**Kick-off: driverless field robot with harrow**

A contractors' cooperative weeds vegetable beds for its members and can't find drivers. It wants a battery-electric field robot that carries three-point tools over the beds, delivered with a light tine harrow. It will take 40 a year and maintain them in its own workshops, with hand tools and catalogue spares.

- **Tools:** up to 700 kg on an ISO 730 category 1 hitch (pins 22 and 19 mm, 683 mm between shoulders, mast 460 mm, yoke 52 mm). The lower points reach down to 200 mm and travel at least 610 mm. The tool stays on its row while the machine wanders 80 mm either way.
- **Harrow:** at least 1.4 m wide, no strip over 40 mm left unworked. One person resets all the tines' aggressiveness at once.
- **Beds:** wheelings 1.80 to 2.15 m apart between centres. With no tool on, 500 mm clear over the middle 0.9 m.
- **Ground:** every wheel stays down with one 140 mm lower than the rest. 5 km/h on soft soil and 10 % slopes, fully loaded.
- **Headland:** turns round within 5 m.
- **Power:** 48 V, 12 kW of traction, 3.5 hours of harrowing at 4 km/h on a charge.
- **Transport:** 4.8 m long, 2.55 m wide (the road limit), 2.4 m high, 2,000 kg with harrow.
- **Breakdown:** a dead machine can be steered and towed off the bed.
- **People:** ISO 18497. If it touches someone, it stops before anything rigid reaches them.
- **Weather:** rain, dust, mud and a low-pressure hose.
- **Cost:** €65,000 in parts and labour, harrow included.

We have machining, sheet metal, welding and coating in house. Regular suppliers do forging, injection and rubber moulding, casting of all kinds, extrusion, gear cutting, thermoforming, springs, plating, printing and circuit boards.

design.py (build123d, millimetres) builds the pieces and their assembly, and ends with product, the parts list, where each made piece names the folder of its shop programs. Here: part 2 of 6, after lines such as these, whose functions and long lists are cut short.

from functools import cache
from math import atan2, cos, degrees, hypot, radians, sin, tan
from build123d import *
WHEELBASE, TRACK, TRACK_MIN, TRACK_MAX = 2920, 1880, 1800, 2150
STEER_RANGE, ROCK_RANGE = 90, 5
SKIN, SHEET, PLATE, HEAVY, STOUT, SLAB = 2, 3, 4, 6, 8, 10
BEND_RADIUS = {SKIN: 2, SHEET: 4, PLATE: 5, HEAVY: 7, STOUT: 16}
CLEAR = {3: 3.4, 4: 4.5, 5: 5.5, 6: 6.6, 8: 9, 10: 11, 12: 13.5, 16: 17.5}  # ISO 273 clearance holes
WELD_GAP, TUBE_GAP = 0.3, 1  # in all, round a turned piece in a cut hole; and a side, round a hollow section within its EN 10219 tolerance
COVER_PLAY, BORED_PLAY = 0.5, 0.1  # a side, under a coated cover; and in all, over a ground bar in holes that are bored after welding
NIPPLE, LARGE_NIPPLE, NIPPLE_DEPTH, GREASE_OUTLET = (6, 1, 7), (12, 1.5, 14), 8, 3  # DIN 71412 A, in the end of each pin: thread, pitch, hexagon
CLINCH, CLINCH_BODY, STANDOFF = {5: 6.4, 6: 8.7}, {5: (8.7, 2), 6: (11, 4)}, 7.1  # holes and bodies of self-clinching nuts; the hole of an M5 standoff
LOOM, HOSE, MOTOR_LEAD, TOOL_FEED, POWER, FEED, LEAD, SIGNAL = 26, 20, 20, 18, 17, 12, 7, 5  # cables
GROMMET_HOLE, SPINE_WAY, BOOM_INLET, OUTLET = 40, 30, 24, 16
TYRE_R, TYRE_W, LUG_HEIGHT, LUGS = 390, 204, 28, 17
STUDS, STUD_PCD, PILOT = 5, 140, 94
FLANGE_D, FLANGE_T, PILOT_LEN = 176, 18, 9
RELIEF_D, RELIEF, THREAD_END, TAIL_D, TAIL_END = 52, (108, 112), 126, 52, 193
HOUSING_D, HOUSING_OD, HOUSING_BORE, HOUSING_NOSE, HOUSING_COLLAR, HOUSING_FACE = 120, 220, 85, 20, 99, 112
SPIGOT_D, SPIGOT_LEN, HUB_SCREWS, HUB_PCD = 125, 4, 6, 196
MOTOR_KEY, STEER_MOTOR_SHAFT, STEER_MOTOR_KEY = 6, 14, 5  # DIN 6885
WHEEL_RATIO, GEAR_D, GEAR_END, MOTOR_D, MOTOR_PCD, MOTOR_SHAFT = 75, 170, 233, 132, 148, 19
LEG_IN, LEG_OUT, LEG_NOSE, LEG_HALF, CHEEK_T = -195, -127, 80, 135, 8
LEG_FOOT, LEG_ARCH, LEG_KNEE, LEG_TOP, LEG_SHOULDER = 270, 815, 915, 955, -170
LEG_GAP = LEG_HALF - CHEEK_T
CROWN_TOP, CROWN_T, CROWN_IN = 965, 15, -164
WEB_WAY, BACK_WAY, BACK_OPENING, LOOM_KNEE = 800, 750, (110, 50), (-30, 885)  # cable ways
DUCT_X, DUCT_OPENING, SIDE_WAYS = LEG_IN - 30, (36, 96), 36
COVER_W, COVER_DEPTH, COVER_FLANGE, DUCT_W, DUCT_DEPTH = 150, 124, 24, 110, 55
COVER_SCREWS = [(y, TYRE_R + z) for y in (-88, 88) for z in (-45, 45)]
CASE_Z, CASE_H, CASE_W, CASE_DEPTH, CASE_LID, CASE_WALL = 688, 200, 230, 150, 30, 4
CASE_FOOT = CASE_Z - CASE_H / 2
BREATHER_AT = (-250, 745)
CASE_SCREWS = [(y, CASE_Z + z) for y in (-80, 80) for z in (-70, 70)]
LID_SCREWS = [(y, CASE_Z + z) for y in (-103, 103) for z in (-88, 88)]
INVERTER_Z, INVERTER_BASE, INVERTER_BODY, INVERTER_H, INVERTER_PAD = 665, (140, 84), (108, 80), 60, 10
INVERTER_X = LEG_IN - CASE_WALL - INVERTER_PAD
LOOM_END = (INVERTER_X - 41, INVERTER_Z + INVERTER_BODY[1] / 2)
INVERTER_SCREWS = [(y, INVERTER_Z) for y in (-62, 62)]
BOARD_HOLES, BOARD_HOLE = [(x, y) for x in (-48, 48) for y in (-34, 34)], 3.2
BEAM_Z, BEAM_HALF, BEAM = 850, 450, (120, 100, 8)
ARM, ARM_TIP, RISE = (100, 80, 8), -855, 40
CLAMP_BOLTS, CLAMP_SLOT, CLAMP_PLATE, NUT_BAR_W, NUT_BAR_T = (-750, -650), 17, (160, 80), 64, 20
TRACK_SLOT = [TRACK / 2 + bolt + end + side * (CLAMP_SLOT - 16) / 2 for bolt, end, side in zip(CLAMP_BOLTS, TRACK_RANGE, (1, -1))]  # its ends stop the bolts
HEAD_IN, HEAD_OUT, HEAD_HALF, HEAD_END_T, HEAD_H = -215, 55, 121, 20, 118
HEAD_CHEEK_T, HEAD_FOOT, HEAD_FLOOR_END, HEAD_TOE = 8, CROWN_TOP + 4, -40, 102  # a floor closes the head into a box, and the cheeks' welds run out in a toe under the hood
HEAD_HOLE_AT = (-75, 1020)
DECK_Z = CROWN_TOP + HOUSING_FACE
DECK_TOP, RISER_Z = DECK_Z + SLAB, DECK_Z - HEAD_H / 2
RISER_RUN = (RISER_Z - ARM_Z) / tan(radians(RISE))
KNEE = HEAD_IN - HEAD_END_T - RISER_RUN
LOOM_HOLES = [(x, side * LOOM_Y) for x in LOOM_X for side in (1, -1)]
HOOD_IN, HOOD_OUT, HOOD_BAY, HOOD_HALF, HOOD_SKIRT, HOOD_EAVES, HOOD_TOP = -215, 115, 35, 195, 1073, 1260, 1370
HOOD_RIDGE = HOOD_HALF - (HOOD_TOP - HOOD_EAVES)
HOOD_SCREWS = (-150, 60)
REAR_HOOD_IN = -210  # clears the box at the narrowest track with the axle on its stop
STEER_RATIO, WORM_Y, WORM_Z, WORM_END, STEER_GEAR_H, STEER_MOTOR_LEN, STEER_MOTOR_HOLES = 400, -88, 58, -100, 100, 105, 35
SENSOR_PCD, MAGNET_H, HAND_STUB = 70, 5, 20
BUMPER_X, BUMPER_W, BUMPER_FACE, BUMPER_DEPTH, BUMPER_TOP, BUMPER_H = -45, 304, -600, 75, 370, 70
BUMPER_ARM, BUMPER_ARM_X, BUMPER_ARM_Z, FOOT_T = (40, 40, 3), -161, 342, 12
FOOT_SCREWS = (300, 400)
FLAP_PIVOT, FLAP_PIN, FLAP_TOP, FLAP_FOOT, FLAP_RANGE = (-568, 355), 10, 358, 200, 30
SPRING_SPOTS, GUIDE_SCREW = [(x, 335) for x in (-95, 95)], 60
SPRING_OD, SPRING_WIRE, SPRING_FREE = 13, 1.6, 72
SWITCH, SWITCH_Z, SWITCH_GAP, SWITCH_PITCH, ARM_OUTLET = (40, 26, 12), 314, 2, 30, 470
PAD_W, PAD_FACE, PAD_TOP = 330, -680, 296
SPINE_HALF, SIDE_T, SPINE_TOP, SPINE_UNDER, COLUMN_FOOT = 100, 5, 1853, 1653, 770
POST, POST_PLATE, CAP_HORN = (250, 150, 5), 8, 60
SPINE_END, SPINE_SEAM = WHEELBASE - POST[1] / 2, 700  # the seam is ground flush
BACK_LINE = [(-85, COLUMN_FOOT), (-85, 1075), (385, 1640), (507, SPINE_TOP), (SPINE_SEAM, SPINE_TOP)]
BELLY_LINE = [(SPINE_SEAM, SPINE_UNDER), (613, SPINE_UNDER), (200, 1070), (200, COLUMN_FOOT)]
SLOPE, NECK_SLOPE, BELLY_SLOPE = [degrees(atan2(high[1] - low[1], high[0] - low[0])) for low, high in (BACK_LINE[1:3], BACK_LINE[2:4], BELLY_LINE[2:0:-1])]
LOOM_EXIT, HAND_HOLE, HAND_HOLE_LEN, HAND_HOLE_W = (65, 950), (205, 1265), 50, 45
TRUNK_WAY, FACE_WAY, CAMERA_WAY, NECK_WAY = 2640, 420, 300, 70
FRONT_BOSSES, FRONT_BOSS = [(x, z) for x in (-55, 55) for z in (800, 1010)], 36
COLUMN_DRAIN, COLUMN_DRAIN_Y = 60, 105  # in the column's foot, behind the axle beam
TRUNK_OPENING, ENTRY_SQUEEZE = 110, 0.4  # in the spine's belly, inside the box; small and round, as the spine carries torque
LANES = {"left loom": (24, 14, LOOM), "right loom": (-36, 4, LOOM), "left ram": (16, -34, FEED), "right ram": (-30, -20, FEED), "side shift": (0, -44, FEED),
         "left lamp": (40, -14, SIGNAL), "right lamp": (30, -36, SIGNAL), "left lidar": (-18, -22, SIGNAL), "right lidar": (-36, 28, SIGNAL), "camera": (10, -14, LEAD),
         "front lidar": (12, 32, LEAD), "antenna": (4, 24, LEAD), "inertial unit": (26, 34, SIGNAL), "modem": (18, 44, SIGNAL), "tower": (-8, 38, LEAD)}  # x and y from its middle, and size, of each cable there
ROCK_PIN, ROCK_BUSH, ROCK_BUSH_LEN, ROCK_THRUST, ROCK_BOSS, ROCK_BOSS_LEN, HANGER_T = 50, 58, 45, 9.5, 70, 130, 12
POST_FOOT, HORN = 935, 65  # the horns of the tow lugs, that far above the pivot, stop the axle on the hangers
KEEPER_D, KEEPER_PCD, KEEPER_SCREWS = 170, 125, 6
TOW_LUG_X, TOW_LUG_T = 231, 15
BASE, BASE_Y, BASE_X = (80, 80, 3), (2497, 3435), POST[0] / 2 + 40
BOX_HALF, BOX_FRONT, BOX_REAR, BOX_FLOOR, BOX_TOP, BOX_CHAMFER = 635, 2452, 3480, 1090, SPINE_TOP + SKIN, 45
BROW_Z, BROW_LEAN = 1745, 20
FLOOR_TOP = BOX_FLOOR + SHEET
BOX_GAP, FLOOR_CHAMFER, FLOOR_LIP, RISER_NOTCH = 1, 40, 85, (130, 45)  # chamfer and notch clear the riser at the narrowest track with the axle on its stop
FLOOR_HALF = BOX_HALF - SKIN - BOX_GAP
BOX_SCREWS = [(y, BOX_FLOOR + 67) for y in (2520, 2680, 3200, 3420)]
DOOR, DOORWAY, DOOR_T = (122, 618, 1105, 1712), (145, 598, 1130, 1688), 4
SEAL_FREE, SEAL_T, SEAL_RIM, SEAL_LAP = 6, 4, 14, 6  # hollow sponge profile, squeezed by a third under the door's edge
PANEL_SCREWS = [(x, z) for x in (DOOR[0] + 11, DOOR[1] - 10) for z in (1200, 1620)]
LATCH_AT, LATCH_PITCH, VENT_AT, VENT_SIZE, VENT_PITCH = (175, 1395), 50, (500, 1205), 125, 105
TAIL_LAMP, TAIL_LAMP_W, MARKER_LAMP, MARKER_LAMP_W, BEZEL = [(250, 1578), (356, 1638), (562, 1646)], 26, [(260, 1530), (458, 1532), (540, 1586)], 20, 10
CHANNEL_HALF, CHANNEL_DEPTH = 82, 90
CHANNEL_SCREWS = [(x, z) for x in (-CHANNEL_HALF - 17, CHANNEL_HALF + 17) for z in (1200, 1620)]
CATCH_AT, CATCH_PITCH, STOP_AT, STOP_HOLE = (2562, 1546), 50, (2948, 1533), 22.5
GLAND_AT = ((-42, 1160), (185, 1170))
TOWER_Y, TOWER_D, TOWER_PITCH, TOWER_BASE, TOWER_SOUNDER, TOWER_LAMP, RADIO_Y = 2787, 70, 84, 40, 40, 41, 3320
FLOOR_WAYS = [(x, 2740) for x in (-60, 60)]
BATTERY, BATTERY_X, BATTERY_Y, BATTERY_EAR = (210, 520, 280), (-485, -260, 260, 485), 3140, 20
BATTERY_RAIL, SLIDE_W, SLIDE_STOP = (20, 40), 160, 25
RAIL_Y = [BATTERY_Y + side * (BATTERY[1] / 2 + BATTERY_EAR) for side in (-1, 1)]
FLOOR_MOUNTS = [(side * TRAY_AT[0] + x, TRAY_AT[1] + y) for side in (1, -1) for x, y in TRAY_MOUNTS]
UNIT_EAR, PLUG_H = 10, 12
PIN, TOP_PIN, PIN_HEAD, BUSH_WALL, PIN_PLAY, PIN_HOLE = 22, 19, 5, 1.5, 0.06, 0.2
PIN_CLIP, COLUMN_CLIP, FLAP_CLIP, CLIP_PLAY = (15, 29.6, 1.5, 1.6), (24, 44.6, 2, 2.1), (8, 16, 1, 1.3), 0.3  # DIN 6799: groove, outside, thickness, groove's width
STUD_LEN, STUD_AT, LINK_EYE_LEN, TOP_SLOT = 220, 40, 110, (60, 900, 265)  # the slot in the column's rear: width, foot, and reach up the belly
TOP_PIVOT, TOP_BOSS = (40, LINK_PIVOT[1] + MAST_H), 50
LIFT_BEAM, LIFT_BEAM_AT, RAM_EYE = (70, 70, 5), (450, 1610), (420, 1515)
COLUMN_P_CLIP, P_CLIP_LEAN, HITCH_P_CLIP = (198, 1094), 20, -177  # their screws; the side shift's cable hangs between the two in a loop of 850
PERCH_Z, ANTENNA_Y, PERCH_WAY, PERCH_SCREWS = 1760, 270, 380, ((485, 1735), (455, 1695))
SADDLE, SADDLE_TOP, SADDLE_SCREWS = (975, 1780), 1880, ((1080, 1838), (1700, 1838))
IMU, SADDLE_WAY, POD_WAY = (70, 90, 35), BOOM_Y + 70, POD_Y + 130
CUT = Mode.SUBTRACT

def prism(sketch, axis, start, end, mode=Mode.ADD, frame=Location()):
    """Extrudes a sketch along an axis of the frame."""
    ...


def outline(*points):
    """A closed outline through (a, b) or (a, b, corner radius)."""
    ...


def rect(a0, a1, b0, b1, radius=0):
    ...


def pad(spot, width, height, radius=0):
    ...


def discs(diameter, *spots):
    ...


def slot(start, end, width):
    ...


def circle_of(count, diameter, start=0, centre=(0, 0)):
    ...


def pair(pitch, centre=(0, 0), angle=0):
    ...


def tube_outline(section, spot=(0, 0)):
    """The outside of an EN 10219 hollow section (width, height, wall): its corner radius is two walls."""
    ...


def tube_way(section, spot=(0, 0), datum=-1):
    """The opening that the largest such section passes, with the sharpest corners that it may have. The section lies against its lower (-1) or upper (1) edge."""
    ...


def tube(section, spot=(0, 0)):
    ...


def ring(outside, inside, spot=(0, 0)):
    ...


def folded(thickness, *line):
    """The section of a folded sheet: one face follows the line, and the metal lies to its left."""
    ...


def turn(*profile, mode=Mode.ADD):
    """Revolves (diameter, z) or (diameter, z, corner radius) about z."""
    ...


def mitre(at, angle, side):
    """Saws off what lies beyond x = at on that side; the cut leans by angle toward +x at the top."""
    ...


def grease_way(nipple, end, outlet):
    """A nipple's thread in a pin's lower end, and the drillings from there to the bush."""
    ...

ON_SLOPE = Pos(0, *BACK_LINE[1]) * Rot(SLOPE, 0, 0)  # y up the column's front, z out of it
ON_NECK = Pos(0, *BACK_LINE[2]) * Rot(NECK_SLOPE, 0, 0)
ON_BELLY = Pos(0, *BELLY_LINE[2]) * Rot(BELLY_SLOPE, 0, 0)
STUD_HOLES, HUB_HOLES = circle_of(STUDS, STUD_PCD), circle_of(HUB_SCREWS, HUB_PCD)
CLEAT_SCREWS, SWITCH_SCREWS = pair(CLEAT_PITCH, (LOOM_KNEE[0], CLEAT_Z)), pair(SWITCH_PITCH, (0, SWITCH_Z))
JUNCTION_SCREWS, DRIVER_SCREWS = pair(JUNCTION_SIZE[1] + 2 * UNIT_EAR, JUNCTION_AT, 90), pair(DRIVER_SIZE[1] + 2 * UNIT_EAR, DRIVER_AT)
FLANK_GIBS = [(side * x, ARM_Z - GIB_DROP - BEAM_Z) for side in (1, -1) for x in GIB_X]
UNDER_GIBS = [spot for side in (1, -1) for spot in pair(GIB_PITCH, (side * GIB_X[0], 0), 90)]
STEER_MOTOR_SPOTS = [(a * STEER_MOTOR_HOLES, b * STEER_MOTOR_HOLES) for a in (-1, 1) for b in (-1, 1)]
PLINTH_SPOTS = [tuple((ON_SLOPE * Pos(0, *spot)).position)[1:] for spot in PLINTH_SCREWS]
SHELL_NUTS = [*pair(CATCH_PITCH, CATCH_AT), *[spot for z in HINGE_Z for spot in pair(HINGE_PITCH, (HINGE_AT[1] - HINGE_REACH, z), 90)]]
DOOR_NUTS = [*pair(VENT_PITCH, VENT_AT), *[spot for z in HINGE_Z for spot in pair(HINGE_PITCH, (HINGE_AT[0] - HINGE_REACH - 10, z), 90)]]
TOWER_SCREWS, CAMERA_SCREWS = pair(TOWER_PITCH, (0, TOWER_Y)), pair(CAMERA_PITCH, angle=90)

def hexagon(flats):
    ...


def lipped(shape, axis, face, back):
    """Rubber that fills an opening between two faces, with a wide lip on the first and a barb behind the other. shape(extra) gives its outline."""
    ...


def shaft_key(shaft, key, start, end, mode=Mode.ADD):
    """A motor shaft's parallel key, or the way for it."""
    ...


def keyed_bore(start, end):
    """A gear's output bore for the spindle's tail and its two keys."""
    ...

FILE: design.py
def make_leg_web():
    with BuildPart() as part:
        prism(rect(-LEG_GAP, LEG_GAP, LEG_FOOT, CROWN_TOP - CROWN_T), "x", LEG_OUT - SLAB, LEG_OUT)
        prism(discs(GEAR_D + 0.4, (0, TYRE_R)), "x", LEG_OUT - SLAB, LEG_OUT, CUT)
        prism(discs(10, *circle_of(HUB_SCREWS, HUB_PCD, 90, (0, TYRE_R))), "x", LEG_OUT - SLAB, LEG_OUT, CUT)
        prism(pad((0, WEB_WAY), 170, 100, 30), "x", LEG_OUT - SLAB, LEG_OUT, CUT)
    return part.part


def back_opening(extra=0):
    return pad((0, BACK_WAY), BACK_OPENING[0] + extra, BACK_OPENING[1] + extra, 15 + extra / 2)


def duct_opening(extra=0):
    return slot(*pair(DUCT_OPENING[1] - DUCT_OPENING[0], (DUCT_X, 0), 90), DUCT_OPENING[0] + extra)


def make_leg_back():
    with BuildPart() as part:
        prism(folded(HEAVY, (LEG_SHOULDER, LEG_TOP), (LEG_IN, LEG_KNEE), (LEG_IN, LEG_FOOT)), "y", -LEG_GAP, LEG_GAP)
        for opening in (pad((0, TYRE_R), MOTOR_D + 6, MOTOR_D + 6, 20), back_opening(), discs(6, *CASE_SCREWS), discs(5, *COVER_SCREWS)):
            prism(opening, "x", LEG_IN, LEG_IN + HEAVY, CUT)
    return part.part


def make_leg_crown():
    with BuildPart() as part:
        prism(outline((CROWN_IN, -LEG_GAP), (LEG_NOSE - 25, -LEG_GAP), (FLANGE_D / 2 + 4, -60, 30), (FLANGE_D / 2 + 4, 60, 30), (LEG_NOSE - 25, LEG_GAP), (CROWN_IN, LEG_GAP)), "z", CROWN_TOP - CROWN_T, CROWN_TOP)
        prism(discs(PILOT + 0.2), "z", CROWN_TOP - CROWN_T, CROWN_TOP, CUT)
        prism(discs(CLEAR[16], *circle_of(STUDS, STUD_PCD, 180)), "z", CROWN_TOP - CROWN_T, CROWN_TOP, CUT)
    return part.part


def make_leg_nose():
    with BuildPart() as part:
        prism(rect(-LEG_GAP, LEG_GAP, LEG_ARCH + 38, LEG_TOP - 33), "x", LEG_NOSE - PLATE, LEG_NOSE)
        prism(slot((-35, LEG_ARCH + 72), (35, LEG_ARCH + 72), 40), "x", LEG_NOSE - PLATE, LEG_NOSE, CUT)
    return part.part


def make_motor_cover():
    half, face, lip = COVER_W / 2, LEG_IN - COVER_DEPTH, COVER_W / 2 + COVER_FLANGE
    with BuildPart() as part:
        prism(folded(SKIN, (LEG_IN, -lip), (LEG_IN, SKIN - half), (face + SKIN, SKIN - half), (face + SKIN, half - SKIN), (LEG_IN, half - SKIN), (LEG_IN, lip)), "z", TYRE_R - half, TYRE_R + half)
        prism(discs(CLEAR[5], *COVER_SCREWS), "x", LEG_IN - SKIN, LEG_IN, CUT)
    return part.part


def cover_end(end):
    """Closes the motor cover from its face to that x."""
    half, face = COVER_W / 2 - SKIN, LEG_IN - COVER_DEPTH + SKIN
    prism(outline((end, -half), (end, half), (face, half, BEND_RADIUS[SKIN]), (face, -half, BEND_RADIUS[SKIN])), "z", -SKIN / 2, SKIN / 2)


def make_cover_foot():
    with BuildPart() as part:
        cover_end(LEG_IN - 5)  # the gap drains it
    return part.part


def make_cover_top():
    with BuildPart() as part:
        cover_end(LEG_IN)
        prism(pad((LEG_IN, 0), 2 * (DUCT_DEPTH - SKIN), DUCT_W - 2 * SKIN, BEND_RADIUS[SKIN]), "z", -SKIN, SKIN, CUT)
    return part.part


def make_cable_duct():
    half, face = DUCT_W / 2, LEG_IN - DUCT_DEPTH
    with BuildPart() as part:
        prism(folded(SKIN, (LEG_IN, half), (face, half), (face, -half), (LEG_IN, -half)), "z", TYRE_R + COVER_W / 2, CASE_FOOT - 0.5)
    return part.part


def case_tub(back, rim):
    """One half of the die-cast enclosure, with its corner posts."""
    floor = back + (CASE_WALL if rim > back else -CASE_WALL)
    prism(pad((0, CASE_Z), CASE_W, CASE_H, 10), "x", back, rim)
    prism(pad((0, CASE_Z), CASE_W - 2 * CASE_WALL, CASE_H - 2 * CASE_WALL, 6), "x", floor, rim, CUT)
    prism(discs(18, *LID_SCREWS), "x", floor, rim)


def make_drive_case():
    """The inverter's heat goes through the pad and the floor into the leg."""
    rim, floor = LEG_IN - CASE_DEPTH, LEG_IN - CASE_WALL
    with BuildPart() as part:
        case_tub(LEG_IN, rim)
        prism(pad((0, INVERTER_Z), *INVERTER_BASE, 6), "x", INVERTER_X, floor)
        prism(discs(5, *INVERTER_SCREWS), "x", INVERTER_X, INVERTER_X + 12, CUT)
        prism(discs(6, *LID_SCREWS), "x", rim, rim + 20, CUT)
        prism(discs(CLEAR[6], *CASE_SCREWS), "x", floor, LEG_IN, CUT)
        prism(back_opening(), "x", floor, LEG_IN, CUT)
        prism(duct_opening(), "z", CASE_FOOT, CASE_FOOT + CASE_WALL, CUT)
        prism(discs(12, BREATHER_AT), "y", -CASE_W, CASE_W, CUT)
    return part.part


def make_breather():
    with BuildPart() as part:
        turn((0, -8), (12, -8), (12, 0), (36, 0), (36, 9, 3), (0, 9))
        for y in (-8, 0, 8):
            prism(pad((0, y), 20, 3), "z", 6, 9, CUT)
    return part.part


def make_back_entry():
    lean = degrees(atan2(LOOM_KNEE[1] - LOOM_END[1], LOOM_KNEE[0] - LOOM_END[0]))
    with BuildPart() as part:
        lipped(back_opening, "x", LEG_IN - CASE_WALL, LEG_IN + HEAVY)
        prism(discs(SIGNAL, *pair(2 * SIDE_WAYS, (0, BACK_WAY))), "x", INVERTER_X, LEG_OUT, CUT)
        prism(discs(LOOM), "x", 0, 150, CUT, Pos(LOOM_END[0], 0, LOOM_END[1]) * Rot(0, -lean, 0))
    return part.part


def make_duct_entry():
    with BuildPart() as part:
        lipped(duct_opening, "z", CASE_FOOT + CASE_WALL, CASE_FOOT)
        for holes in (discs(MOTOR_LEAD, (DUCT_X, 0)), discs(SIGNAL, *pair(2 * SIDE_WAYS, (DUCT_X, 0), 90))):
            prism(holes, "z", CASE_FOOT - 5, CASE_FOOT + 10, CUT)
    return part.part


def make_drive_lid():
    rim = LEG_IN - CASE_DEPTH
    with BuildPart() as part:
        case_tub(rim - CASE_LID, rim)
        prism(discs(CLEAR[6], *LID_SCREWS), "x", rim - CASE_LID, rim, CUT)
    return part.part


def make_inverter():
    """About the middle of its base, with four tapped holes on top for the leg board."""
    with BuildPart() as part:
        prism(pad((0, 0), *INVERTER_BASE, 6), "z", 0, 6)
        prism(pad((0, 0), *INVERTER_BODY, 6), "z", 6, INVERTER_H)
        prism(discs(CLEAR[5], *pair(2 * INVERTER_SCREWS[1][0])), "z", 0, 6, CUT)
        prism(discs(3, *BOARD_HOLES), "z", INVERTER_H - 7, INVERTER_H, CUT)
    return part.part


# ---------------------------------------------------------------- corner arm and steering head

def make_arm_tube():
    with BuildPart() as part:
        prism(tube(ARM), "x", ARM_TIP - KNEE, 30)
        mitre(0, -RISE / 2, 1)
        prism(discs(CLEAR[16], *[(x - KNEE, 0) for x in CLAMP_BOLTS]), "z", 0, ARM[1], CUT)
    return part.part


def make_nut_bar():
    """Lies under the arm's top wall, and is welded at the tube's mouth."""
    with BuildPart() as part:
        prism(rect(ARM_TIP, CLAMP_BOLTS[1] + NUT_BAR_W / 2, -NUT_BAR_W / 2, NUT_BAR_W / 2, 3), "z", -NUT_BAR_T, 0)
        prism(discs(16, *[(x, 0) for x in CLAMP_BOLTS]), "z", -NUT_BAR_T, 0, CUT)
    return part.part


def make_clamp_plate():
    """Bridges the beam's slot."""
    with BuildPart() as part:
        prism(pad((sum(CLAMP_BOLTS) / 2, 0), *CLAMP_PLATE, 8), "z", 0, SLAB)
        prism(discs(CLEAR[16], *[(x, 0) for x in CLAMP_BOLTS]), "z", 0, SLAB, CUT)
    return part.part


RISER_LEN = RISER_RUN / cos(radians(RISE))


def make_riser():
    with BuildPart() as part:
        prism(tube(ARM), "x", -30, RISER_LEN + 50)
        mitre(0, RISE / 2, -1)
        mitre(RISER_LEN, RISE, 1)
    return part.part


def make_head_end():
    with BuildPart() as part:
        prism(rect(-HEAD_HALF, HEAD_HALF, DECK_Z - HEAD_H, DECK_Z), "x", HEAD_IN - HEAD_END_T, HEAD_IN)
        prism(discs(20, (0, RISER_Z)), "x", HEAD_IN - HEAD_END_T, HEAD_IN, CUT)  # vent
    return part.part


def make_head_cheek():
    with BuildPart() as part:
        prism(outline((HEAD_IN, HEAD_FOOT), (HEAD_OUT, HEAD_FOOT, 20), (HEAD_OUT, DECK_Z - 35, 25), (HEAD_TOE, DECK_Z - 8), (HEAD_TOE, DECK_Z), (HEAD_IN, DECK_Z)), "y", -HEAD_CHEEK_T / 2, HEAD_CHEEK_T / 2)
        prism(discs(12, HEAD_HOLE_AT), "y", -HEAD_CHEEK_T, HEAD_CHEEK_T, CUT)
    return part.part


def make_head_floor():
    """In line with the riser's lower wall. Its horns run out along the cheeks, round the way by which the hub housing comes in."""
    half = HEAD_HALF - HEAD_CHEEK_T
    with BuildPart() as part:
        prism(rect(HEAD_IN, HEAD_FLOOR_END, -half, half), "z", HEAD_FOOT, HEAD_FOOT + SLAB)
        prism(discs(HOUSING_OD + 3), "z", HEAD_FOOT, HEAD_FOOT + SLAB, CUT)
    return part.part


def make_deck():
    half, out, bay = HOOD_HALF - SKIN - COVER_PLAY, HOOD_OUT - SKIN - 1, HEAD_IN - HEAD_END_T
    with BuildPart() as part:
        prism(outline((out, -half, 3), (out, half, 3), (HOOD_IN + 2, half), (bay, half - HEAD_END_T - 2), (bay, HEAD_END_T + 2 - half), (HOOD_IN + 2, -half)), "z", DECK_Z, DECK_TOP)
        for holes in (discs(SPIGOT_D + 0.2), discs(CLEAR[10], *HUB_HOLES), discs(GROMMET_HOLE, *LOOM_HOLES), discs(5, *JUNCTION_SCREWS, *DRIVER_SCREWS)):
            prism(holes, "z", DECK_Z, DECK_TOP, CUT)
        for side in (1, -1):
            prism(discs(5, *[(x, DECK_Z + SLAB / 2) for x in HOOD_SCREWS]), "y", side * half, side * (half - 14), CUT)
    return part.part


def hood_gable(inset):
    """The hood's end view, that far inside its outer face."""
    wall, top, shift, radius = HOOD_HALF - inset, HOOD_TOP - inset, inset * tan(radians(22.5)), BEND_RADIUS[SKIN] + SKIN - inset
    right = [(wall, HOOD_SKIRT, 0), (wall, HOOD_EAVES - shift, radius), (HOOD_RIDGE - shift, top, radius)]
    return [*right, *[(-y, z, r) for y, z, r in right[::-1]]]


def hood_wrap(start):
    prism(folded(SKIN, *[point[:2] for point in hood_gable(0)]), "x", start, HOOD_OUT)
    prism(discs(CLEAR[5], *[(x, DECK_Z + SLAB / 2) for x in HOOD_SCREWS]), "y", -HOOD_HALF, HOOD_HALF, CUT)


def make_hood():
    with BuildPart() as part:
        hood_wrap(HOOD_IN - HOOD_BAY)
        prism(rect(HOOD_IN - 2 * HOOD_BAY, HOOD_IN, HOOD_SKIRT, HOOD_EAVES - 3), "y", -HOOD_HALF, HOOD_HALF, CUT)
        corner = [(HOOD_IN, -20), (HOOD_IN, 3), (HOOD_IN - HOOD_BAY, 46), (HOOD_IN - HOOD_BAY, -20)]
        for side in (1, -1):
            prism(outline(*[(x, -side * y) for x, y in corner]), "z", -12, 5, CUT, Pos(0, side * HOOD_HALF, HOOD_EAVES) * Rot(-side * 45, 0, 0))
    return part.part


def make_rear_hood():
    with BuildPart() as part:
        hood_wrap(REAR_HOOD_IN)
    return part.part


def make_hood_bulkhead():
    with BuildPart() as part:
        prism(outline(*[(y, max(z, DECK_TOP + 0.5), radius) for y, z, radius in hood_gable(SKIN)]), "x", REAR_HOOD_IN, REAR_HOOD_IN + SKIN)
    return part.part


def make_hood_end():
    with BuildPart() as part:
        prism(outline(*hood_gable(SKIN)), "x", HOOD_OUT - SKIN, HOOD_OUT)
    return part.part


def make_hood_bay():
    bay, flat, tip = HOOD_IN - HOOD_BAY, HOOD_HALF - HOOD_BAY, HOOD_HALF - 1.6
    shoulder = HOOD_EAVES + HOOD_BAY - 5
    with BuildPart() as part:
        prism(folded(SKIN, (HOOD_IN - 1.6, tip), (bay, flat), (bay, -flat), (HOOD_IN - 1.6, -tip)), "z", HOOD_SKIRT, shoulder)
        for side in (1, -1):
            prism(outline((3, shoulder), (50, HOOD_EAVES - 4), (50, shoulder)), "y", -6, 6, CUT, Pos(bay, side * flat, 0) * Rot(0, 0, side * 45))
        with BuildSketch() as gable:
            add(outline(*hood_gable(SKIN)))
            add(rect(2 - flat, flat - 2, shoulder, HOOD_TOP), mode=Mode.INTERSECT)
        prism(gable.sketch, "x", bay, bay + SKIN)
    return part.part


# ---------------------------------------------------------------- steering drive (bought), about the middle of the deck's top

ON_WORM = Pos(WORM_END, WORM_Y, WORM_Z) * Rot(0, -90, 0)  # z from the motor's flange toward its tail
TAIL_TOP = TAIL_END - HOUSING_FACE - SLAB


def make_steering_gear():
    worm = (WORM_Y, WORM_Z)
    with BuildPart() as part:
        turn((0, -SPIGOT_LEN), (SPIGOT_D, -SPIGOT_LEN), (SPIGOT_D, 0), (HOUSING_OD, 0), (HOUSING_OD, 22), (156, 22, 6), (156, STEER_GEAR_H, 10), (0, STEER_GEAR_H))
        prism(discs(62, worm), "x", WORM_END, 66)
        prism(pad(worm, 90, 90, 8), "x", WORM_END, WORM_END + 45)  # planetary first stage
        prism(pad(worm, 90, 90), "x", WORM_END - 15, WORM_END, CUT)
        turn((0, -SPIGOT_LEN), (100, -SPIGOT_LEN), (100, 4), (80.1, 4), (80.1, 36), (146, 36), (146, 80), (40.1, 80), (40.1, STEER_GEAR_H), (0, STEER_GEAR_H), mode=CUT)
        prism(discs(42.1, worm), "x", WORM_END + 4, 56, CUT)
        prism(discs(HAND_STUB + 0.1, worm), "x", 56, 66, CUT)
        prism(discs(60), "z", -4, 0, CUT, ON_WORM)
        prism(discs(6, *STEER_MOTOR_SPOTS), "z", -16, 0, CUT, ON_WORM)
        prism(discs(10, *HUB_HOLES), "z", 0, 20, CUT)
        prism(discs(4, *pair(SENSOR_PCD)), "z", STEER_GEAR_H - 10, STEER_GEAR_H, CUT)
    return part.part


def make_worm_wheel():
    with BuildPart() as part:
        turn((0, 5), (80, 5), (80, 36.1), (142, 36.1), (142, 79.9), (40, 79.9), (40, STEER_GEAR_H - 1), (0, STEER_GEAR_H - 1))
        revolve(Plane.XZ * discs(43, (-WORM_Y, WORM_Z)), Axis.Z, mode=CUT)
        keyed_bore(0, TAIL_TOP + 2)
        prism(discs(8), "z", STEER_GEAR_H - 15, STEER_GEAR_H, CUT)
    return part.part


def make_worm():
    """About the motor's flange, as the steering motor is. A spanner on its free end steers a dead robot."""
    with BuildPart() as part:
        turn((0, WORM_END - 55.9), (42, WORM_END - 55.9), (42, -5), (STEER_MOTOR_SHAFT, -5), (STEER_MOTOR_SHAFT, -32), (0, -32))
        shaft_key(STEER_MOTOR_SHAFT, STEER_MOTOR_KEY, -32, 0, CUT)
        prism(discs(HAND_STUB), "z", WORM_END - 68, WORM_END - 55.9)
        prism(hexagon(17), "z", WORM_END - 82, WORM_END - 68)
    return part.part


def make_steering_stator():
    end = STEER_MOTOR_LEN
    with BuildPart() as part:
        turn((0, -3), (59.9, -3), (59.9, 0), (80, 0), (80, end - 18), (62, end - 18), (62, end, 3), (0, end))
        prism(pad((0, 0), 88, 88, 8), "z", 0, 8)
        prism(discs(CLEAR[6], *STEER_MOTOR_SPOTS), "z", 0, 8, CUT)
        turn((0, -3), (17.1, -3), (17.1, 10), (46, 10), (46, end - 28), (17.1, end - 28), (17.1, end - 10), (0, end - 10), mode=CUT)
    return part.part


def make_steering_rotor():
    end = STEER_MOTOR_LEN
    with BuildPart() as part:
        turn((0, -30), (STEER_MOTOR_SHAFT, -30), (STEER_MOTOR_SHAFT, -4), (17, -4), (17, 10.1), (44, 10.1), (44, end - 28.1), (17, end - 28.1), (17, end - 12), (0, end - 12))
        shaft_key(STEER_MOTOR_SHAFT, STEER_MOTOR_KEY, -28, -8)
    return part.part


def make_angle_encoder():
    with BuildPart() as part:
        prism(slot(*pair(SENSOR_PCD), 16), "z", 0, 4)
        turn((0, 0), (56, 0), (56, 28, 3), (0, 28))
        prism(discs(CLEAR[4], *pair(SENSOR_PCD)), "z", 0, 4, CUT)
        prism(discs(20), "z", 0, MAGNET_H + 0.5, CUT)
    return part.part


def make_encoder_magnet():
    """Screwed into the worm wheel's stub, 1.5 under the encoder's chip."""
    with BuildPart() as part:
        prism(hexagon(13), "z", 0, MAGNET_H)
        prism(discs(8), "z", -10, 0)
    return part.part


def plug_rows(length):
    return [18 - length / 2, *[0] * (length >= 130), length / 2 - 18]


def make_unit(width, length, height):
    """A cased electrical unit on a 4 mm foot, with a screw hole at each end and rows of keyed sockets on top."""
    with BuildPart() as part:
        prism(pad((0, 0), min(width, 40), length + 4 * UNIT_EAR - 8, 4), "z", 0, 4)
        prism(pad((0, 0), width, length, 6), "z", 0, height)
        chamfer(part.faces().sort_by(Axis.Z)[-1].edges(), 2)
        for y in plug_rows(length):
            prism(pad((0, y), width - 20, 26, 3), "z", height, height + PLUG_H)
        prism(discs(CLEAR[5], *pair(length + 2 * UNIT_EAR, angle=90)), "z", 0, 4, CUT)
    return part.part


# ---------------------------------------------------------------- bumper

BUMPER_BACK = BUMPER_FACE + BUMPER_DEPTH
BEAM_INSIDE, STOP_NUT_H = BUMPER_FACE + SHEET, SWITCH[2] + SWITCH_GAP
FLAP_FACE, FLAP_HALF = BEAM_INSIDE + STOP_NUT_H, BUMPER_W / 2 - SHEET - 1
PIN_GROOVE = BUMPER_W / 2 + CLIP_PLAY


def make_bumper_foot():
    half = (LEG_OUT - LEG_IN) / 2 - 3
    with BuildPart() as part:
        prism(rect(-half, half, FOOT_SCREWS[0] - 16, FOOT_SCREWS[-1] + 16, 5), "y", -LEG_HALF - FOOT_T, -LEG_HALF)
        prism(discs(CLEAR[8], *[(0, z) for z in FOOT_SCREWS]), "y", -LEG_HALF - FOOT_T, -LEG_HALF, CUT)
        prism(discs(OUTLET, (0, BUMPER_ARM_Z)), "y", -LEG_HALF - FOOT_T, -LEG_HALF, CUT)
    return part.part


def make_bumper_arm():
    with BuildPart() as part:
        prism(tube(BUMPER_ARM, (0, BUMPER_ARM_Z)), "y", BUMPER_BACK, -LEG_HALF - FOOT_T)
        prism(discs(OUTLET, (0, -ARM_OUTLET)), "z", 0, BUMPER_ARM_Z, CUT)
    return part.part


def make_bumper_beam():
    low, half = BUMPER_TOP - BUMPER_H, BUMPER_W / 2
    with BuildPart() as part:
        prism(folded(SHEET, (BUMPER_BACK, low), (BUMPER_BACK, BUMPER_TOP), (BUMPER_FACE, BUMPER_TOP), (BUMPER_FACE, low)), "x", -half, half)
        prism(discs(CLEAR[6], *SPRING_SPOTS), "y", BUMPER_FACE, BEAM_INSIDE, CUT)
        prism(discs(CLEAR[4], *SWITCH_SCREWS), "y", BUMPER_FACE, BEAM_INSIDE, CUT)
        prism(discs(OUTLET, (0, BUMPER_ARM_Z)), "y", BUMPER_BACK - SHEET, BUMPER_BACK, CUT)
    return part.part


def make_bumper_ear():
    low, top, radius = BUMPER_TOP - BUMPER_H, BUMPER_TOP - SHEET, BEND_RADIUS[SHEET]
    with BuildPart() as part:
        prism(outline((BEAM_INSIDE, low), (BUMPER_BACK - SHEET, low), (BUMPER_BACK - SHEET, top, radius), (BEAM_INSIDE, top, radius)), "x", -SHEET / 2, SHEET / 2)
        prism(discs(FLAP_PIN + PIN_HOLE, FLAP_PIVOT), "x", -SHEET, SHEET, CUT)
    return part.part


def make_flap():
    """Its face rests on the two stop nuts, just off the switch; pushed in, it leaves the switch, and its two flanges stop on the rear wall's edge."""
    y, z = FLAP_PIVOT
    reach = y + (BUMPER_BACK - SHEET - y) * cos(radians(FLAP_RANGE)) - (z - BUMPER_TOP + BUMPER_H) * sin(radians(FLAP_RANGE))
    with BuildPart() as part:
        prism(folded(SHEET, (-FLAP_HALF, reach), (-FLAP_HALF, FLAP_FACE), (FLAP_HALF, FLAP_FACE), (FLAP_HALF, reach)), "z", FLAP_FOOT, FLAP_TOP)
        for side in (1, -1):
            prism(outline((FLAP_FACE + 7, z - 14), (reach, z - 14), (y + 10, z - 6), (y + 10, z + 10, 9), (FLAP_FACE + 7, z + 10, 5)), "x", side * (FLAP_HALF - SHEET), side * FLAP_HALF)
        prism(discs(FLAP_PIN + PIN_HOLE, FLAP_PIVOT), "x", -FLAP_HALF, FLAP_HALF, CUT)
        for x, level in SPRING_SPOTS:
            prism(slot((x, level - 1), (x, level + 6), 7.5), "y", FLAP_FACE, FLAP_FACE + SHEET, CUT)
        prism(slot((0, BUMPER_ARM_Z), (0, FLAP_TOP), 16), "y", FLAP_FACE, FLAP_FACE + SHEET, CUT)  # for the switch's lead
    return part.part


def make_bumper_pad():
    with BuildPart() as part:
        prism(outline((FLAP_FACE, FLAP_FOOT), (FLAP_FACE, PAD_TOP), (PAD_FACE, PAD_TOP - 8, 28), (PAD_FACE, FLAP_FOOT + 8, 28)), "x", -PAD_W / 2, PAD_W / 2)
    return part.part


def make_flap_pin():
    """Bright bar h9, about its middle."""
    root, *_, width = FLAP_CLIP
    end = [(FLAP_PIN, PIN_GROOVE), (root, PIN_GROOVE), (root, PIN_GROOVE + width), (FLAP_PIN, PIN_GROOVE + width), (FLAP_PIN, PIN_GROOVE + 4), (FLAP_PIN - 2, PIN_GROOVE + 5), (0, PIN_GROOVE + 5)]
    with BuildPart() as part:
        turn(*end, *[(d, -z) for d, z in end[::-1]])
    return part.part


SPRING_LEN = BUMPER_BACK - FLAP_FACE - 2 * SHEET


def make_flap_spring():
    with BuildPart() as part:
        prism(ring(SPRING_OD, SPRING_OD - 2 * SPRING_WIRE), "z", 0, SPRING_LEN)
    return part.part

def make_bumper_switch():
    """Lies on the inside of the beam's front wall, and is on only while the flap stands before it: 5 degrees of swing put it surely off."""
    with BuildPart() as part:
        prism(pad((0, 0), *SWITCH[:2], 3), "z", 0, SWITCH[2])
        prism(discs(4, *pair(SWITCH_PITCH)), "z", 0, 10, CUT)
    return part.part


# ---------------------------------------------------------------- spine, column and axles

def hand_hole(extra=0):
    return slot(*pair(HAND_HOLE_LEN, HAND_HOLE, SLOPE), HAND_HOLE_W + extra)


def make_edge_guard():
    with BuildPart() as part:
        prism(hand_hole(8), "x", -SIDE_T / 2 - 2, SIDE_T / 2 + 2)
        prism(hand_hole(8), "x", -SIDE_T / 2, SIDE_T / 2, CUT)
        prism(hand_hole(), "x", -SIDE_T / 2, SIDE_T / 2)
        prism(hand_hole(-4), "x", -SIDE_T, SIDE_T, CUT)
    return part.part


def make_spine_side():
    back, belly = [[(y, z, 0 if z == COLUMN_FOOT else BEND_RADIUS[PLATE] + PLATE) for y, z in line] for line in (BACK_LINE[:-1], BELLY_LINE[1:])]
    with BuildPart() as part:
        prism(outline(*back, (SPINE_END, SPINE_TOP), (SPINE_END, SPINE_UNDER), *belly), "x", -SIDE_T / 2, SIDE_T / 2)
        for opening in (tube_way(BEAM, (0, BEAM_Z), 1), tube_way(LIFT_BEAM, LIFT_BEAM_AT), discs(TOP_BOSS + WELD_GAP, TOP_PIVOT), discs(GROMMET_HOLE, LOOM_EXIT),
                        hand_hole(), discs(5, *PLINTH_SPOTS, *PERCH_SCREWS, *SADDLE_SCREWS, COLUMN_P_CLIP)):
            prism(opening, "x", -SIDE_T, SIDE_T, CUT)
    return part.part


SPINE_GAP = SPINE_HALF - SIDE_T


def make_column_front():
    with BuildPart() as part:
        prism(folded(PLATE, *BACK_LINE[::-1]), "x", -SPINE_GAP, SPINE_GAP)
        for frame, along in ((ON_SLOPE, FACE_WAY), (ON_SLOPE, CAMERA_WAY), (ON_NECK, NECK_WAY)):
            prism(discs(OUTLET, (0, along)), "z", -PLATE, 0, CUT, frame)
    return part.part


def make_front_boss():
    """A tapped fixing point for accessories."""
    with BuildPart() as part:
        prism(ring(FRONT_BOSS, 12), "z", 0, SLAB)
    return part.part


def make_column_rear():
    """Carries the column's twist round the top link's slot; its foot is folded forward to the column's front, and closes the box under the axle beam."""
    (width, foot, reach), (y, z) = TOP_SLOT, BELLY_LINE[2]
    with BuildPart() as part:
        prism(folded(STOUT, (BACK_LINE[0][0] + PLATE, COLUMN_FOOT), *BELLY_LINE[::-1]), "x", -SPINE_GAP, SPINE_GAP)
        prism(slot((0, -width / 2), (0, reach - width / 2), width), "z", -STOUT, 2 * STOUT, CUT, ON_BELLY)  # for the top link
        prism(slot((0, foot + width / 2), (0, z + width / 2), width), "y", y - 2 * STOUT, y + STOUT, CUT)
        prism(discs(COLUMN_DRAIN, (0, COLUMN_DRAIN_Y)), "z", COLUMN_FOOT, COLUMN_FOOT + STOUT, CUT)
    return part.part


def make_spine_back():
    with BuildPart() as part:
        prism(rect(-SPINE_GAP, SPINE_GAP, SPINE_SEAM, SPINE_END), "z", SPINE_TOP - PLATE, SPINE_TOP)
        prism(discs(SPINE_WAY, (0, SADDLE_WAY), (0, TOWER_Y)), "z", SPINE_TOP - PLATE, SPINE_TOP, CUT)
        prism(discs(CLINCH[5], *TOWER_SCREWS), "z", SPINE_TOP - PLATE, SPINE_TOP, CUT)
    return part.part


def trunk_opening(extra=0):
    return discs(TRUNK_OPENING + extra, (0, TRUNK_WAY))


def make_spine_belly():
    with BuildPart() as part:
        prism(rect(-SPINE_GAP, SPINE_GAP, SPINE_SEAM, SPINE_END), "z", SPINE_UNDER, SPINE_UNDER + PLATE)
        prism(trunk_opening(), "z", SPINE_UNDER, SPINE_UNDER + PLATE, CUT)
    return part.part


def make_trunk_entry():
    """Squeezed into its opening, it shuts the box off from the spine, and grips each cable."""
    with BuildPart() as part:
        lipped(lambda extra: trunk_opening(extra + ENTRY_SQUEEZE), "z", SPINE_UNDER, SPINE_UNDER + PLATE)
        for x, y, diameter in LANES.values():
            prism(discs(diameter, (x, TRUNK_WAY + y)), "z", SPINE_UNDER - 5, SPINE_UNDER + 10, CUT)
    return part.part


def make_axle_beam():
    """To set the track, the beam is jacked until the tyre just bears and the screws are eased; the wheel, steered square, then drives its greased arm in or out."""
    with BuildPart() as part:
        prism(tube(BEAM), "x", -BEAM_HALF, BEAM_HALF)
        prism(discs(ROCK_BOSS + WELD_GAP), "y", -BEAM[0], BEAM[0], CUT)
        for side in (1, -1):
            prism(slot(*[(side * x, 0) for x in TRACK_SLOT], CLAMP_SLOT), "z", 0, BEAM[1], CUT)
        prism(discs(12, *FLANK_GIBS), "y", -BEAM[0], BEAM[0], CUT)
        prism(discs(12, *UNDER_GIBS), "z", -BEAM[1], 0, CUT)
    return part.part


def make_post():
    with BuildPart() as part:
        prism(tube(POST), "z", POST_FOOT, SPINE_TOP - POST_PLATE)
    return part.part


def make_post_cap():
    """Takes the force of the spine's back into the post's side walls; its horns are welded along the spine's sides."""
    half, front, inner = POST[0] / 2, -POST[1] / 2, SPINE_HALF + WELD_GAP / 2
    with BuildPart() as part:
        prism(tube_outline(POST), "z", -POST_PLATE, 0)
        for side in (1, -1):
            prism(outline((side * inner, 0), (side * inner, front - CAP_HORN), (side * (inner + POST_PLATE), front - CAP_HORN, 3), (side * half, front, 20), (side * half, 0)), "z", -POST_PLATE, 0)
    return part.part


def make_post_diaphragm():
    """Does the same for the belly; it lies against the post's front wall, and is welded in from above before the cap goes on."""
    width, depth, wall = POST
    with BuildPart() as part:
        prism(pad((0, -TUBE_GAP), width - 2 * (wall + TUBE_GAP), depth - 2 * (wall + TUBE_GAP), 1.4 * wall), "z", -POST_PLATE / 2, POST_PLATE / 2)
    return part.part


def make_rock_hanger():
    """Its wings lie under the base runners, and their lower edges lean to meet the horns flat."""
    neck, shoulder = POST[0] / 2 - 2 * POST[2], BOX_FLOOR - BASE[1]
    outer, inner = [Vector(TOW_LUG_X + reach, HORN).rotate(Axis.Z, ROCK_RANGE) + Vector(0, BEAM_Z) for reach in (25, -35)]
    half = [(neck, BOX_FLOOR - 10), (neck, shoulder), (outer.X - 30, shoulder), (outer.X, outer.Y + 35, 10), (outer.X, outer.Y, 5), (inner.X, inner.Y, 10), (175, 900, 20), (175, 820, 20), (70, 735, 30)]
    with BuildPart() as part:
        prism(outline(*half, *[(-point[0], *point[1:]) for point in half[::-1]]), "y", -HANGER_T / 2, HANGER_T / 2)
        prism(discs(ROCK_PIN + BORED_PLAY, (0, BEAM_Z)), "y", -HANGER_T, HANGER_T, CUT)
        prism(discs(10, *circle_of(KEEPER_SCREWS, KEEPER_PCD, 0, (0, BEAM_Z))), "y", -HANGER_T, HANGER_T, CUT)
    return part.part


def make_sleeve(outside, bore, length):
    """A plain sleeve with its edges broken, standing on z = 0."""
    edge = min(1, (outside - bore) / 8)
    with BuildPart() as part:
        prism(ring(outside, bore), "z", 0, length)
        chamfer(part.edges().filter_by(GeomType.CIRCLE), edge)
    return part.part


def make_rock_boss():
    return make_sleeve(ROCK_BOSS, ROCK_BUSH, ROCK_BOSS_LEN)


def make_rock_bush():
    """Its bore closes by about 0.07 when it is pressed in. Grease comes from the room between the two bushes; the flange runs on a bare face of the hanger."""
    outside, bore = ROCK_BUSH + 0.09, ROCK_PIN + 0.15
    with BuildPart() as part:
        turn((bore + 2, ROCK_THRUST), (ROCK_BOSS, ROCK_THRUST), (ROCK_BOSS, 0), (outside, 0), (outside, 1 - ROCK_BUSH_LEN), (outside - 1, -ROCK_BUSH_LEN), (bore + 1, -ROCK_BUSH_LEN),
             (bore, 0.5 - ROCK_BUSH_LEN), (bore, ROCK_THRUST - 1))
    return part.part


ROCK_PIN_LEN = POST[1] + 2 * HANGER_T


def make_rock_pin():
    """Chromed rod, ground to f7 as sold."""
    with BuildPart() as part:
        prism(discs(ROCK_PIN), "z", -ROCK_PIN_LEN, 0)
        chamfer(part.edges().filter_by(GeomType.CIRCLE), 1.5)
        prism(discs(16), "z", -30, 0, CUT)
        grease_way(LARGE_NIPPLE, -ROCK_PIN_LEN, -ROCK_PIN_LEN / 2)
    return part.part


def make_dust_ring():
    """Sits on a bush's flange, with its lip on the hanger; spent grease leaves under the lip."""
    with BuildPart() as part:
        turn((ROCK_BOSS, -9), (ROCK_BOSS + 10, -9), (ROCK_BOSS + 10, -4), (ROCK_BOSS + 4, -4), (ROCK_BOSS + 12, -1), (ROCK_BOSS + 12, 0), (ROCK_BOSS + 10, 0), (ROCK_BOSS, -3))
    return part.part


def make_keeper():
    with BuildPart() as part:
        prism(ring(KEEPER_D, CLEAR[16]), "z", 0, SLAB)
        prism(discs(CLEAR[10], *circle_of(KEEPER_SCREWS, KEEPER_PCD)), "z", 0, SLAB, CUT)
    return part.part


def make_tow_lug():
    """Cradles the beam, with a horn under each hanger."""
    under, side, top, radius = BEAM_Z - BEAM[1] / 2, BEAM[0] / 2 + TUBE_GAP, BEAM_Z + HORN, 1.6 * BEAM[2]
    with BuildPart() as part:
        prism(outline((-side - 40, top, 3), (-side - 40, under - 30, 25), (-20, under - 60, 25), (25, under - 175, 30), (135, under - 175, 30), (side + 40, top, 3),
                      (side, top, 3), (side, under, radius), (-side, under, radius), (-side, top, 3)), "x", -TOW_LUG_T / 2, TOW_LUG_T / 2)
        prism(discs(PIN + 0.5, (80, under - 135)), "x", -TOW_LUG_T, TOW_LUG_T, CUT)
    return part.part


def make_length(section, length):
    """A length of hollow section along x, about its middle."""
    with BuildPart() as part:
        prism(tube(section), "x", -length / 2, length / 2)
    return part.part


def make_pipe(outside, wall, length):
    with BuildPart() as part:
        prism(ring(outside, outside - 2 * wall), "x", -length / 2, length / 2)
    return part.part


def make_base_bearer():
    return make_length(BASE, 2 * BOX_HALF - 20)


def make_base_runner():
    return make_length(BASE, BASE_Y[1] - BASE_Y[0] - BASE[0])


# ---------------------------------------------------------------- rear box

FLOOR_SIDE = [(FLOOR_HALF - FLOOR_CHAMFER, BOX_FLOOR), (FLOOR_HALF, BOX_FLOOR + FLOOR_CHAMFER), (FLOOR_HALF, BOX_FLOOR + FLOOR_LIP)]
FLOOR_LINE = [*[(-x, z) for x, z in FLOOR_SIDE[::-1]], *FLOOR_SIDE]
FLOOR_FRONT, FLOOR_REAR = BOX_FRONT + SKIN + BOX_GAP, BOX_REAR - SKIN - BOX_GAP


def make_floor():
    with BuildPart() as part:
        prism(folded(SHEET, *FLOOR_LINE), "y", FLOOR_FRONT, FLOOR_REAR)
        for opening in (tube_way(POST, (0, WHEELBASE)), discs(GROMMET_HOLE, *FLOOR_WAYS), discs(CLINCH[6], *FLOOR_MOUNTS)):
            prism(opening, "z", BOX_FLOOR, FLOOR_TOP, CUT)
        prism(discs(CLINCH[6], *BOX_SCREWS), "x", -BOX_HALF, BOX_HALF, CUT)
    return part.part


def make_seam_sealant():
    """Fills the gap between the box and the frame: round the floor, up the front strip and the spine's sides, and over the spine's back."""
    lip, edge = BOX_FLOOR + FLOOR_LIP, BOX_FRONT + BROW_LEAN
    slit = outline((BOX_FRONT, BOX_FLOOR), (FLOOR_FRONT, BOX_FLOOR), (FLOOR_FRONT, BROW_Z), (edge + 3, SPINE_TOP), (edge - 3, SPINE_TOP), (BOX_FRONT, BROW_Z))
    with BuildPart() as part:
        for start in (FLOOR_FRONT - BOX_GAP, FLOOR_REAR):
            prism(folded(SHEET, *FLOOR_LINE), "y", start, start + BOX_GAP)
        prism(rect(-SPINE_HALF, SPINE_HALF, BOX_FLOOR, FLOOR_TOP), "y", BOX_FRONT, FLOOR_FRONT, CUT)
        for side in (1, -1):
            prism(rect(FLOOR_FRONT - BOX_GAP, FLOOR_REAR + BOX_GAP, BOX_FLOOR + RISER_NOTCH[1] + 5, lip), "x", side * FLOOR_HALF, side * (FLOOR_HALF + BOX_GAP))
            prism(slit, "x", side * SPINE_HALF, side * (SPINE_HALF + BOX_GAP))
        prism(rect(edge - 3, edge, SPINE_TOP, BOX_TOP), "x", -SPINE_HALF - BOX_GAP, SPINE_HALF + BOX_GAP)
        prism(discs(CLEAR[6], *BOX_SCREWS), "x", -BOX_HALF, BOX_HALF, CUT)
    return part.part


def make_battery_rail():
    with BuildPart() as part:
        prism(pad((0, 0), *BATTERY_RAIL), "x", -BATTERY[0], BATTERY[0])
        prism(discs(8, *pair(BATTERY_X[3] - BATTERY_X[2])), "z", 0, BATTERY_RAIL[1], CUT)
    return part.part


def make_battery_slide():
    """Carries a battery from the door's sill to its place, where the turned-up end stops it over its screw holes."""
    stop = RAIL_Y[0] - BATTERY_EAR + 2
    with BuildPart() as part:
        prism(folded(SHEET, (stop - SHEET - BEND_RADIUS[SHEET], SLIDE_STOP), (stop - SHEET - BEND_RADIUS[SHEET], 0), (FLOOR_REAR - 8, 0)), "x", -SLIDE_W / 2, SLIDE_W / 2)
        prism(discs(CLEAR[8], *[(0, y) for y in RAIL_Y]), "z", 0, SHEET, CUT)
    return part.part


def make_front_strip():
    with BuildPart() as part:
        prism(rect(-SPINE_HALF, SPINE_HALF, BOX_FLOOR, SPINE_UNDER), "y", FLOOR_FRONT - SKIN, FLOOR_FRONT)
        prism(discs(GROMMET_HOLE, GLAND_AT[0]), "y", BOX_FRONT, FLOOR_FRONT, CUT)
    return part.part


def make_box_shell():
    right = [(BOX_HALF, BOX_FLOOR), (BOX_HALF, BOX_TOP - BOX_CHAMFER), (BOX_HALF - BOX_CHAMFER, BOX_TOP)]
    with BuildPart() as part:
        prism(folded(SKIN, *right, *[(-x, z) for x, z in right[::-1]]), "y", BOX_FRONT, BOX_REAR)
        for end, way in ((BOX_FRONT, 1), (BOX_REAR, -1)):
            prism(outline((end, BROW_Z), (end + way * BROW_LEAN, BOX_TOP - 6), (end + way * BROW_LEAN, BOX_TOP), (end, BOX_TOP)), "x", -BOX_HALF, BOX_HALF, CUT)
        for holes in (discs(CLEAR[6], *BOX_SCREWS), discs(STOP_HOLE, STOP_AT), discs(CLINCH[5], *SHELL_NUTS), pad((WHEELBASE, BOX_FLOOR), RISER_NOTCH[0], 2 * RISER_NOTCH[1], 8)):
            prism(holes, "x", -BOX_HALF, BOX_HALF, CUT)
        for holes in (discs(SPINE_WAY, (0, TOWER_Y)), discs(CLEAR[5], *TOWER_SCREWS), discs(CLEAR[16], (0, RADIO_Y))):
            prism(holes, "z", SPINE_TOP, BOX_TOP, CUT)
    return part.part


BROW_TILT = degrees(atan2(BROW_LEAN, BOX_TOP - 6 - BROW_Z))
BROW_LEN = (SPINE_TOP - BROW_Z - 0.2) / cos(radians(BROW_TILT))


def box_wall(start, end):
    """An end wall between those x, facing -y from y = 0, with its leaning brow and the shell's chamfers."""
    prism(folded(SKIN, (BROW_LEN * sin(radians(BROW_TILT)), BROW_Z + BROW_LEN * cos(radians(BROW_TILT))), (0, BROW_Z), (0, BOX_FLOOR)), "x", start, end)
    half = BOX_HALF - SKIN
    for side in (1, -1):
        corner = outline((side * half, BROW_LEN - BOX_CHAMFER - 1), (side * half, BROW_LEN), (side * (half - BOX_CHAMFER), BROW_LEN))
        prism(corner, "y", -5, 5, CUT, Pos(0, 0, BROW_Z) * Rot(-BROW_TILT, 0, 0))


def front_wall(side):
    with BuildPart() as part:
        box_wall(side * (SPINE_HALF + BOX_GAP), side * (BOX_HALF - SKIN))
        prism(rect(side * DOORWAY[0], side * DOORWAY[1], *DOORWAY[2:], 10), "y", 0, SKIN, CUT)
        prism(discs(STANDOFF, *[(side * x, z) for x, z in PANEL_SCREWS]), "y", 0, SKIN, CUT)
    return part.part


def make_left_front_wall():
    return front_wall(1)


def make_right_front_wall():
    return front_wall(-1)


def make_rear_wall():
    with BuildPart() as part:
        box_wall(SKIN - BOX_HALF, BOX_HALF - SKIN)
        for side in (1, -1):
            prism(rect(side * DOORWAY[0], side * DOORWAY[1], *DOORWAY[2:], 10), "y", 0, SKIN, CUT)
        prism(rect(SKIN - CHANNEL_HALF, CHANNEL_HALF - SKIN, DOORWAY[2], DOOR[3], 6), "y", 0, SKIN, CUT)
        prism(discs(CLEAR[5], *CHANNEL_SCREWS), "y", 0, SKIN, CUT)
    return part.part


def make_door_seal():
    with BuildPart() as part:
        prism(rect(DOOR[0] - SEAL_RIM + 2, DOOR[1] + SEAL_RIM, DOOR[2] - SEAL_RIM, DOOR[3] + SEAL_RIM, 10), "y", -SEAL_FREE / 2, SEAL_FREE / 2)
        prism(rect(DOOR[0] + SEAL_LAP, DOOR[1] - SEAL_LAP, DOOR[2] + SEAL_LAP, DOOR[3] - SEAL_LAP, 4), "y", -SEAL_FREE, SEAL_FREE, CUT)
    return part.part


def door_leaf():
    prism(rect(*DOOR, 8), "y", -DOOR_T / 2, DOOR_T / 2)


def make_right_panel():
    with BuildPart() as part:
        door_leaf()
        prism(discs(CLEAR[5], *PANEL_SCREWS), "y", -DOOR_T, DOOR_T, CUT)
    return part.part


def make_left_panel():
    with BuildPart() as part:
        add(make_right_panel())
        prism(discs(GROMMET_HOLE, GLAND_AT[1]), "y", -DOOR_T, DOOR_T, CUT)
    return part.part


def make_rear_door():
    with BuildPart() as part:
        door_leaf()
        for opening in (discs(CLINCH[5], *DOOR_NUTS), discs(30, LATCH_AT), discs(CLEAR[5], *pair(LATCH_PITCH, LATCH_AT, 90)), discs(VENT_PITCH - 20, VENT_AT),
                        discs(SIGNAL + 1, TAIL_LAMP[-1], MARKER_LAMP[-1])):
            prism(opening, "y", -DOOR_T, DOOR_T, CUT)
    return part.part
